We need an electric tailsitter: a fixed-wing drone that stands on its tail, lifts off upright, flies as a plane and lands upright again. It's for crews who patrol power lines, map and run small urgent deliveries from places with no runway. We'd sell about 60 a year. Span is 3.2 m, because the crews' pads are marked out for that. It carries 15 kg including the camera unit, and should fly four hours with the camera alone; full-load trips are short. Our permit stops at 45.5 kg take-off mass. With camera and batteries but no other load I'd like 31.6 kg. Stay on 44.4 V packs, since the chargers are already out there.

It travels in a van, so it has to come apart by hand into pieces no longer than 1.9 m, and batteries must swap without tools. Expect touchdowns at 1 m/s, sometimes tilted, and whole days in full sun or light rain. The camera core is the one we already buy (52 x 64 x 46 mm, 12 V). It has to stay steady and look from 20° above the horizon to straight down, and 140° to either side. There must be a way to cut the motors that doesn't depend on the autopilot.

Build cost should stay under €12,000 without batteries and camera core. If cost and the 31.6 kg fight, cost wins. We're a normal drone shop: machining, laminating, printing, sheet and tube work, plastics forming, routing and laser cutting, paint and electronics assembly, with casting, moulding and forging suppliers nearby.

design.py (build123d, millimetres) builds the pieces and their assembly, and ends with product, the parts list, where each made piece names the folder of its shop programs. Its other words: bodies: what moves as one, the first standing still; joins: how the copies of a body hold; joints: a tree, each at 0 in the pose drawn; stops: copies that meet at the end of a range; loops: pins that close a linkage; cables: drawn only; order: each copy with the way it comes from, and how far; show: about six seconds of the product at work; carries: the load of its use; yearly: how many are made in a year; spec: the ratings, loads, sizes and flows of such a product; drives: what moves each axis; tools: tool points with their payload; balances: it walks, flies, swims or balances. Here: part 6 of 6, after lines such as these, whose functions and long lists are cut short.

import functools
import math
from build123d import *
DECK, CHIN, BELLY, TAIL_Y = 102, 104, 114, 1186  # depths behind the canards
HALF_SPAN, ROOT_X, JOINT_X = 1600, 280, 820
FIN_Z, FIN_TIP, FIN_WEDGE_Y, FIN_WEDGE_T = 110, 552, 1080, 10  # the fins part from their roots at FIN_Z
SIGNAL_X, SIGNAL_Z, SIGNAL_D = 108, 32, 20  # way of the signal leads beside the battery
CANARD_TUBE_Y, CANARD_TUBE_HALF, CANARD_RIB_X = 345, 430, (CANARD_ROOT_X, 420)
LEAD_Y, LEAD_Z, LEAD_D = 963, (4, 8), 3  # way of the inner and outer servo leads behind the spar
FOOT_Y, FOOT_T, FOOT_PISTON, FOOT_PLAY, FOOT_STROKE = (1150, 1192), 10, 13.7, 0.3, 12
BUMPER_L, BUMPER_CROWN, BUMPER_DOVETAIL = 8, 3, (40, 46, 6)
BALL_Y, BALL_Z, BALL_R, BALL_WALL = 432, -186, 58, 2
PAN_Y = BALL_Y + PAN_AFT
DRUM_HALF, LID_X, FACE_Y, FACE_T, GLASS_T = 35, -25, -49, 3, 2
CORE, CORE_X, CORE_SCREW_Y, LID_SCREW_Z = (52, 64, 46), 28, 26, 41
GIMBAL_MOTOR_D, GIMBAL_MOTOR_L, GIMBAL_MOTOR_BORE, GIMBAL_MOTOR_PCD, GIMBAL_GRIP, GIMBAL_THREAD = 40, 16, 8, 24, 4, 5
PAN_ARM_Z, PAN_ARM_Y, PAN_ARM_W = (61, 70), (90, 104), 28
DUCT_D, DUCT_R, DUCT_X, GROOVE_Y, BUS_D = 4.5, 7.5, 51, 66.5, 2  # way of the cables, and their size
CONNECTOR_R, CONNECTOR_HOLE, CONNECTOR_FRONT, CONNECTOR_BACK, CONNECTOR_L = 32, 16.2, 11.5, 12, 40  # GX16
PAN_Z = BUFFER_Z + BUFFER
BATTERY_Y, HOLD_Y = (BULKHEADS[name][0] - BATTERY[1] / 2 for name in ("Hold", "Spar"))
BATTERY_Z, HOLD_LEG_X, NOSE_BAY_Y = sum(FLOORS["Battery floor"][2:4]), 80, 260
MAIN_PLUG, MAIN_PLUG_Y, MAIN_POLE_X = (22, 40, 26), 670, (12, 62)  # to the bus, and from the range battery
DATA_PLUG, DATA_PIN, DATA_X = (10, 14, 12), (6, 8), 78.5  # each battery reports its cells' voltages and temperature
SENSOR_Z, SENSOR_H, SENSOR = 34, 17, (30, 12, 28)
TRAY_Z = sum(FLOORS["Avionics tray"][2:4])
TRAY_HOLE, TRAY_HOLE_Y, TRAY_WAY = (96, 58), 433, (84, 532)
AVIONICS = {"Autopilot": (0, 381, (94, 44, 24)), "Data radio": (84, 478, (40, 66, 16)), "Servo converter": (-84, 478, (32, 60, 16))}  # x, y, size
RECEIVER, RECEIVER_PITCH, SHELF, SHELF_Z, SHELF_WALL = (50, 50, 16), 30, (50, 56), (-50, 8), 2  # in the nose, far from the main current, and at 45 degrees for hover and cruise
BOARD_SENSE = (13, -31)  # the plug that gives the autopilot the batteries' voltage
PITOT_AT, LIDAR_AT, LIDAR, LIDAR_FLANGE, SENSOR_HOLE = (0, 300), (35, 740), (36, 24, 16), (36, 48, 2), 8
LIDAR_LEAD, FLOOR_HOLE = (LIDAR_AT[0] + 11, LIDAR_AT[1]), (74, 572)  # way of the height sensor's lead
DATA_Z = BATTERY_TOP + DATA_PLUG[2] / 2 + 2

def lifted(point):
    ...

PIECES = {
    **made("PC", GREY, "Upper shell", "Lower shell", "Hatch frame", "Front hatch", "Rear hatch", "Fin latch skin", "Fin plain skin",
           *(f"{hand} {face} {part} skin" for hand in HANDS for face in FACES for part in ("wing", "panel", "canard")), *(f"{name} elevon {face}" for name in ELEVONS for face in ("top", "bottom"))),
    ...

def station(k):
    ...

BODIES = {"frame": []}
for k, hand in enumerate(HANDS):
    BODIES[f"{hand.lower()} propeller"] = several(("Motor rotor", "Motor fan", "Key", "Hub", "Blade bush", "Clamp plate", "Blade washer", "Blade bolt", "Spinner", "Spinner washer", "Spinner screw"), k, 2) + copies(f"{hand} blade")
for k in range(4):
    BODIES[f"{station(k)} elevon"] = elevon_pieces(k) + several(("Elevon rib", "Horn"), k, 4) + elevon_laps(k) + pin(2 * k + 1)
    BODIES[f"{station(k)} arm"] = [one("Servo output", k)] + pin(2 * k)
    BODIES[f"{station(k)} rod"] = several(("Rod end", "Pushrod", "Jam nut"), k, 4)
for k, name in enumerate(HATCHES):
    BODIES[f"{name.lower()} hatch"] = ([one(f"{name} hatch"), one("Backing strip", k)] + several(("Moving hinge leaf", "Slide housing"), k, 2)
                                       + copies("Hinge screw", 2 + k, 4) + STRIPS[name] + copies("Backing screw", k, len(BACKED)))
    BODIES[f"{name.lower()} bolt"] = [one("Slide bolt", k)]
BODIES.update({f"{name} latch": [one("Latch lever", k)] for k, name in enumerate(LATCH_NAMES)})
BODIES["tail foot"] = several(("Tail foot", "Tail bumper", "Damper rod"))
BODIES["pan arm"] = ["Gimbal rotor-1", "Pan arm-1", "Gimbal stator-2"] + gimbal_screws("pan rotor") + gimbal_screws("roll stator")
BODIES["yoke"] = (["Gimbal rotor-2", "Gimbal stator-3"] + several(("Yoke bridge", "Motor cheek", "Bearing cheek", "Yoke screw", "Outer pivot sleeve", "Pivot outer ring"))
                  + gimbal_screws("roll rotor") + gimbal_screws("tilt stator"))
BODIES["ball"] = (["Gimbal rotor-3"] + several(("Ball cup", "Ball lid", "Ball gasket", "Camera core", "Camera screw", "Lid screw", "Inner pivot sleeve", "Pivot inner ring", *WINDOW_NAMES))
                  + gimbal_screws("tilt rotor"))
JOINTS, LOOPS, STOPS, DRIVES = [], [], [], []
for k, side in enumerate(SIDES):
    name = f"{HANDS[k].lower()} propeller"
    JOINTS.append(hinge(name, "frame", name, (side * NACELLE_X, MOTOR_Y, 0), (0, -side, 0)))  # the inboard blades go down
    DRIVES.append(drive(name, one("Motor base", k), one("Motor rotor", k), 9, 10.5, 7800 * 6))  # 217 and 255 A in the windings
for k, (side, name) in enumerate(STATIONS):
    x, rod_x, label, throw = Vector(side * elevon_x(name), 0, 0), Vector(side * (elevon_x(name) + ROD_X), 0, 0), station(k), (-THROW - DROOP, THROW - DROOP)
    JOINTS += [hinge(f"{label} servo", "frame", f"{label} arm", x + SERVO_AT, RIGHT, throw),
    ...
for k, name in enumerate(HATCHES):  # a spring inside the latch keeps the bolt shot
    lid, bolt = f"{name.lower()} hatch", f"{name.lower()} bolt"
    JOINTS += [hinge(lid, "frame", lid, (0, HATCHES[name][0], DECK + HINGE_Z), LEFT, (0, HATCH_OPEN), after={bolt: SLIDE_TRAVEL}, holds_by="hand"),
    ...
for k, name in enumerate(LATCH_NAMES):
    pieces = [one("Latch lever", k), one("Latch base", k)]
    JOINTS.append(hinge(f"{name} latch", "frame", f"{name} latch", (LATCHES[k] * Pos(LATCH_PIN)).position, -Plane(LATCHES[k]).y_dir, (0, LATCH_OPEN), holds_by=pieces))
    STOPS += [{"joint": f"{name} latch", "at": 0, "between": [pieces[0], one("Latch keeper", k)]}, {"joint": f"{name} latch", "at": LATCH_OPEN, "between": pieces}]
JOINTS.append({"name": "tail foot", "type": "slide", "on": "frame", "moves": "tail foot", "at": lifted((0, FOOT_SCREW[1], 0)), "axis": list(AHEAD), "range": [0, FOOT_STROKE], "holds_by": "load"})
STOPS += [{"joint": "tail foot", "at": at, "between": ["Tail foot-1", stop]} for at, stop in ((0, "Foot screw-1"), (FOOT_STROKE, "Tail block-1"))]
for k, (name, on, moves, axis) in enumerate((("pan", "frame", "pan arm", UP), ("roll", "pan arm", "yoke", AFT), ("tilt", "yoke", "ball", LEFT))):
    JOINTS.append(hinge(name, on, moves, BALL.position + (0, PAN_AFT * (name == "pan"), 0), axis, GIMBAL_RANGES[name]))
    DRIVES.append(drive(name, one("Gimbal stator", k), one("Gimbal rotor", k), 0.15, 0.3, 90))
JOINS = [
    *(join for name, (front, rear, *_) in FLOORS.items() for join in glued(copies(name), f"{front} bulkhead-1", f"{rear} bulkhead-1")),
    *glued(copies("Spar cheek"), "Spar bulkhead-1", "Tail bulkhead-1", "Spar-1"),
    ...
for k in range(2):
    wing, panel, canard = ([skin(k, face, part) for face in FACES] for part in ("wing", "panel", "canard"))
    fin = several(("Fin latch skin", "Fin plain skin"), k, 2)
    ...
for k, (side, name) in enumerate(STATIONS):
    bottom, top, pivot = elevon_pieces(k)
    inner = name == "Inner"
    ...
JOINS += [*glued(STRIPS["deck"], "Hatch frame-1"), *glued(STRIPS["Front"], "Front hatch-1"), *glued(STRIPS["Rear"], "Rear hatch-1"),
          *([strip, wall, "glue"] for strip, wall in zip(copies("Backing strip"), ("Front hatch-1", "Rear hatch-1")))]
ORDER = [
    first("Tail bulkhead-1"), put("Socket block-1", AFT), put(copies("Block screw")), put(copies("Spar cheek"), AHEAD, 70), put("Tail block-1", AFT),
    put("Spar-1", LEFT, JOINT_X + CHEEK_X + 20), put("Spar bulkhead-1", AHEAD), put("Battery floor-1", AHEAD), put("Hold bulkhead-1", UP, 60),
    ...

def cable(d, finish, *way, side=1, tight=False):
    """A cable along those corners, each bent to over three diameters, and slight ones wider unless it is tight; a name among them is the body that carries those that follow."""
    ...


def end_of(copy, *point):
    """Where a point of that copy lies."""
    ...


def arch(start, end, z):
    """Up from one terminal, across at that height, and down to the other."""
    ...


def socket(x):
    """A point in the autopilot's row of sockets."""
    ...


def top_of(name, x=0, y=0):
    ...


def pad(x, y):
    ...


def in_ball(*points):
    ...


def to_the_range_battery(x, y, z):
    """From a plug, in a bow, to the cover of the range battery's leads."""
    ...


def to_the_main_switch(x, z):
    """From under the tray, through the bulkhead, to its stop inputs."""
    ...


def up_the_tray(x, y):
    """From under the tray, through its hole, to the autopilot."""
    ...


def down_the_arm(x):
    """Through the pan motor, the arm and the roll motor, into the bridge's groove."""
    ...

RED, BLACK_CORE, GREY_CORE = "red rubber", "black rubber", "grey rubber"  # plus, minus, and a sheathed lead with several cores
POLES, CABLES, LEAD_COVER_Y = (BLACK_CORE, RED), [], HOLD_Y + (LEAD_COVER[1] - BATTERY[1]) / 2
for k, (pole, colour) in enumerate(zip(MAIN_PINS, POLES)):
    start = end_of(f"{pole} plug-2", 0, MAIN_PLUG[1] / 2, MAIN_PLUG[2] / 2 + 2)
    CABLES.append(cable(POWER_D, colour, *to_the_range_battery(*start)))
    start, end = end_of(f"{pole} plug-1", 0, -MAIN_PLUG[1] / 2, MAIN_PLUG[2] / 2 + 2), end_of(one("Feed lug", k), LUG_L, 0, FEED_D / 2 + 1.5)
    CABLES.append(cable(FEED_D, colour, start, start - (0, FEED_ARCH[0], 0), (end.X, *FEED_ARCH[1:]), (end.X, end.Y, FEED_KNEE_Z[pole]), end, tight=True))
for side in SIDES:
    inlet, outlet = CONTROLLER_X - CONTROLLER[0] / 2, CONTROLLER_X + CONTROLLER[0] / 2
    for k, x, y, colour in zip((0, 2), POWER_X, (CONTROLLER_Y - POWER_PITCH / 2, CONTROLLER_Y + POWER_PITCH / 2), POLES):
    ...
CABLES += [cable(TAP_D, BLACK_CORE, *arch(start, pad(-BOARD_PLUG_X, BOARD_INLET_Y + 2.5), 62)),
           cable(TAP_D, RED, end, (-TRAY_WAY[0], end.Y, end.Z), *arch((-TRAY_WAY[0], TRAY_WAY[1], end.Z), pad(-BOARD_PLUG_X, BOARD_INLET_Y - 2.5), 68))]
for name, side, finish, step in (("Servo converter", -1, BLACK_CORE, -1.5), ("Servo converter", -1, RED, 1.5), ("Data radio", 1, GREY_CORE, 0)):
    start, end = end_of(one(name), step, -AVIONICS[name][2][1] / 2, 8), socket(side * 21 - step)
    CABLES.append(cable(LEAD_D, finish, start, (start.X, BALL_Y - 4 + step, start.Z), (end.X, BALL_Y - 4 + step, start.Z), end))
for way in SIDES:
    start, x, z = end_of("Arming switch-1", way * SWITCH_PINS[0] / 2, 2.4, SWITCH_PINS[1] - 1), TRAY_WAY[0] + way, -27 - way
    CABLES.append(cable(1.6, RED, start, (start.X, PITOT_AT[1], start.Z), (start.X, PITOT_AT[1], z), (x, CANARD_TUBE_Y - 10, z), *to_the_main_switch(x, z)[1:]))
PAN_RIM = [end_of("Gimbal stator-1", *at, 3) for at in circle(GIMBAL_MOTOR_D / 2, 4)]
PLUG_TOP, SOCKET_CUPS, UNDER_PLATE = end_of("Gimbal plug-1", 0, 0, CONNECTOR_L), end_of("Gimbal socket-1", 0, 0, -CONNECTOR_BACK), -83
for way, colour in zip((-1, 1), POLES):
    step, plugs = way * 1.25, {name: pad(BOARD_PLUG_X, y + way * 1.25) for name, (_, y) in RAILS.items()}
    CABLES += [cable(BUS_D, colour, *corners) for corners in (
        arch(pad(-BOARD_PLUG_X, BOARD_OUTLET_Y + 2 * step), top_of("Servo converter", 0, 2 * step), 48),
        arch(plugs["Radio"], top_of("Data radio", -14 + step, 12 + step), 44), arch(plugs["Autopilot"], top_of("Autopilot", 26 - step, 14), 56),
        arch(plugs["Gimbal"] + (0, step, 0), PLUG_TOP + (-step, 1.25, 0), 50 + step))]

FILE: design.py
CABLES += [
    cable(LEAD_D, GREY_CORE, end_of("Satellite receiver-1", 15, RECEIVER[1] / 2, RECEIVER[2] / 2), end_of("Satellite receiver-1", 15, RECEIVER[1] / 2 + 28, RECEIVER[2] / 2),
          (80, 230, SIGNAL_Z), (80, 310, SIGNAL_Z), (30, 340, SIGNAL_Z), (30, AVIONICS["Autopilot"][1] - AVIONICS["Autopilot"][2][1] / 2, SIGNAL_Z)),
    cable(LEAD_D, GREY_CORE, *arch(top_of("Servo converter", 9, -24), top_of("Autopilot", -38, 5), 62)),
    cable(LEAD_D, GREY_CORE, end_of("Data radio-1", 0, AVIONICS["Data radio"][2][1] / 2, 8), (*TRAY_WAY, TRAY_Z + 8), *to_the_main_switch(TRAY_WAY[0], -18)),
    cable(LEAD_D, GREY_CORE, *arch(end_of("Current sensor-1", 11, SENSOR[1] / 2, 4), top_of("Autopilot", -30, 14), 56)),
    cable(LEAD_D, GREY_CORE, *arch(end_of("Pitot probe-1", 0, 0, 10), (PITOT_AT[0], CANARD_TUBE_Y - 12, SIGNAL_Z), -35)[:3], (PITOT_AT[0], CANARD_TUBE_Y - 12, SIGNAL_Z),
          (PITOT_AT[0], AVIONICS["Autopilot"][1] - AVIONICS["Autopilot"][2][1] / 2, SIGNAL_Z)),
    cable(LEAD_D, GREY_CORE, *arch((*LIDAR_LEAD, -BELLY), (*FLOOR_HOLE, -40), -97), (80, 552, -40), (70, 500, -40), *up_the_tray(14, BALL_Y - 8)),
    cable(LEAD_D, GREY_CORE, *arch(pad(*BOARD_SENSE), top_of("Autopilot", 38, 8), 64)),
    cable(LEAD_D, GREY_CORE, *to_the_range_battery(-DATA_X, MAIN_PLUG_Y + DATA_PLUG[1] / 2, DATA_Z)),
    cable(LEAD_D, GREY_CORE, (DATA_X, MAIN_PLUG_Y - DATA_PLUG[1] / 2, DATA_Z), (DATA_X, 630, DATA_Z), (50, 590, DATA_Z), *arch((50, 590, DATA_Z), top_of("Autopilot", 38, -8), DATA_Z)[2:]),
    # The gimbal: a bus runs from the autopilot by all three motors to their controller in the ball, and the video has a cable of its own; both part at the plug on its plate
    cable(BUS_D, GREY_CORE, socket(-7), (-1.25, PLUG_TOP.Y - 1.25, socket(-7).Z), PLUG_TOP - (1.25, 1.25, 0)),
    cable(BUS_D, GREY_CORE, *arch(top_of("Data radio", -8, -24), PLUG_TOP + (1.25, -1.25, 0), 44)),
    cable(BUS_D, GREY_CORE, *arch(SOCKET_CUPS - (2, 0, 0), PAN_RIM[2] - (11, 0, 0), UNDER_PLATE), PAN_RIM[2]),
    cable(BUS_D, GREY_CORE, PAN_RIM[0], *arch(PAN_RIM[0] + (11, 0, 0), (BUS_D / 2, PAN_Y, PAN_Z), -42)[:3], *down_the_arm(BUS_D / 2)[:4], *in_ball((BUS_D / 2, PAN_ARM_Y[0] - 1, 0))),
    cable(BUS_D, GREY_CORE, "pan arm", *in_ball((BUS_D / 2, PAN_ARM_Y[0] - 1, 0)), *down_the_arm(BUS_D / 2)[4:], *in_ball((DUCT_X - 3, GROOVE_Y, 0), (DUCT_X - 3, GIMBAL_MOTOR_D / 2, 0))),
    cable(BUS_D, GREY_CORE, "yoke", *in_ball((DRUM_HALF + GIMBAL_MOTOR_L - 1, 0, 0)), "ball", *in_ball((CORE_X, 0, 0))),
    cable(BUS_D, GREY_CORE, *arch(SOCKET_CUPS + (2, 0, 0), (CONNECTOR_R, PAN_Y - 4, PAN_Z), UNDER_PLATE)[:3], *arch((CONNECTOR_R, PAN_Y - 4, PAN_Z), (-BUS_D / 2, PAN_Y, PAN_Z), -36)[1:3],
          *down_the_arm(-BUS_D / 2), *in_ball((-DUCT_X, GROOVE_Y, 0), (-DUCT_X, 0, 0)),
          "ball", *in_ball((CORE_X - CORE[0], 0, 0))),
]


def flight(turns, left, right, pan, roll, tilt):
    return {"move": {"left propeller": 360 * turns, "right propeller": 360 * turns, "pan": pan, "roll": roll, "tilt": tilt,
                     **{f"{station(k)} servo": left if k < 2 else right for k in range(4)}}, "seconds": 1.2, "steady": True}


LOADS = {"Battery floor-1": (12, (0, HOLD_Y, 0)), "Payload floor-1": (1.9, (0, NOSE_BAY_Y, 0))}  # kg in the hold and in the nose: 15 less the gimbal

product = {
    "name": "Tailsitter VTOL aircraft, 3.2 m span",
    "yearly": 60,
    "pieces": PIECES, "bodies": BODIES, "joins": JOINS, "joints": JOINTS, "loops": LOOPS, "stops": STOPS, "drives": DRIVES, "order": ORDER,
    # Pack rail, 44.4 V, 290 A in the laden hover and 490 A peak: front battery, with the range battery plugged in parallel on 25 mm2 leads, main plugs, 35 mm2 feeds, current sensor, main switch, a 250 A fuse for each side; minus returns by the bus bar.
    #   Each propeller motor, 255 A peak: its own 300 A controller, on two 25 mm2 cables and a signal lead, and three 16 mm2 phase leads; all have bullet plugs; no brake, no encoder.
    #   Stop: the main switch conducts only while the arming switch under the chin (two wires) is on and the radio (one lead) gives no motor cut; the autopilot has no part in it.
    #   Each battery reports its cells' voltages and temperature on a CAN lead, the range battery through the front one; a divider on the board gives the rail's voltage
    #   to the autopilot on a lead of its own. Either calls the low-battery return and landing.
    # Board inlet, 44.4 V 10 A: a 30 A fuse on the main switch's inlet, 2.5 mm2 leads, and on the board a fuse for the inlet and one for each converter.
    # Servo rail, 8.4 V 15 A: converter on the board's outlet, to the autopilot's servo rail.
    #   Four servos, 3 A peak, each with its own driver and encoder, on a three-core lead; the outer ones through the joint's connector.
    # Gimbal rail, 12 V 5 A for a peak of 3.9: board, through the plug on the gimbal's plate, to the pan motor, and on as a bus with the autopilot's control line to the roll and tilt motors, each with its driver and encoder,
    #   and through the tilt motor's shaft to the gimbal controller in the camera core.
    # Radio rail, 12 V 3 A: board to the radio, which is linked to the autopilot, and reads the camera on one cable.
    # Autopilot rail, 5 V 3 A, twice: from the board and from the servo converter. The autopilot feeds and reads receiver, pitot probe, height sensor and current sensor on one lead each.
    "cables": CABLES,
    "tools": [{"on": floor, "at": lifted(at), "payload_kg": kg} for floor, (kg, at) in LOADS.items()],
    "carries": [{"on": [floor], "newtons": round(9.81 * kg)} for floor, (kg, _) in LOADS.items()],
    "balances": True,
    "show": [flight(3, -30, -30, 0, 0, 45), flight(6, 22, 22, 80, 20, 90), flight(9, -28, 22, -80, -20, 40), flight(12, 22, -28, -30, 10, -15), flight(15, 0, 0, 0, 0, 0)],
    "spec": {"grams": 31600, "size": [2 * HALF_SPAN, FOOT_Y[1] + BUMPER_L, 2 * FIN_TIP], "volts": 44.4},
}
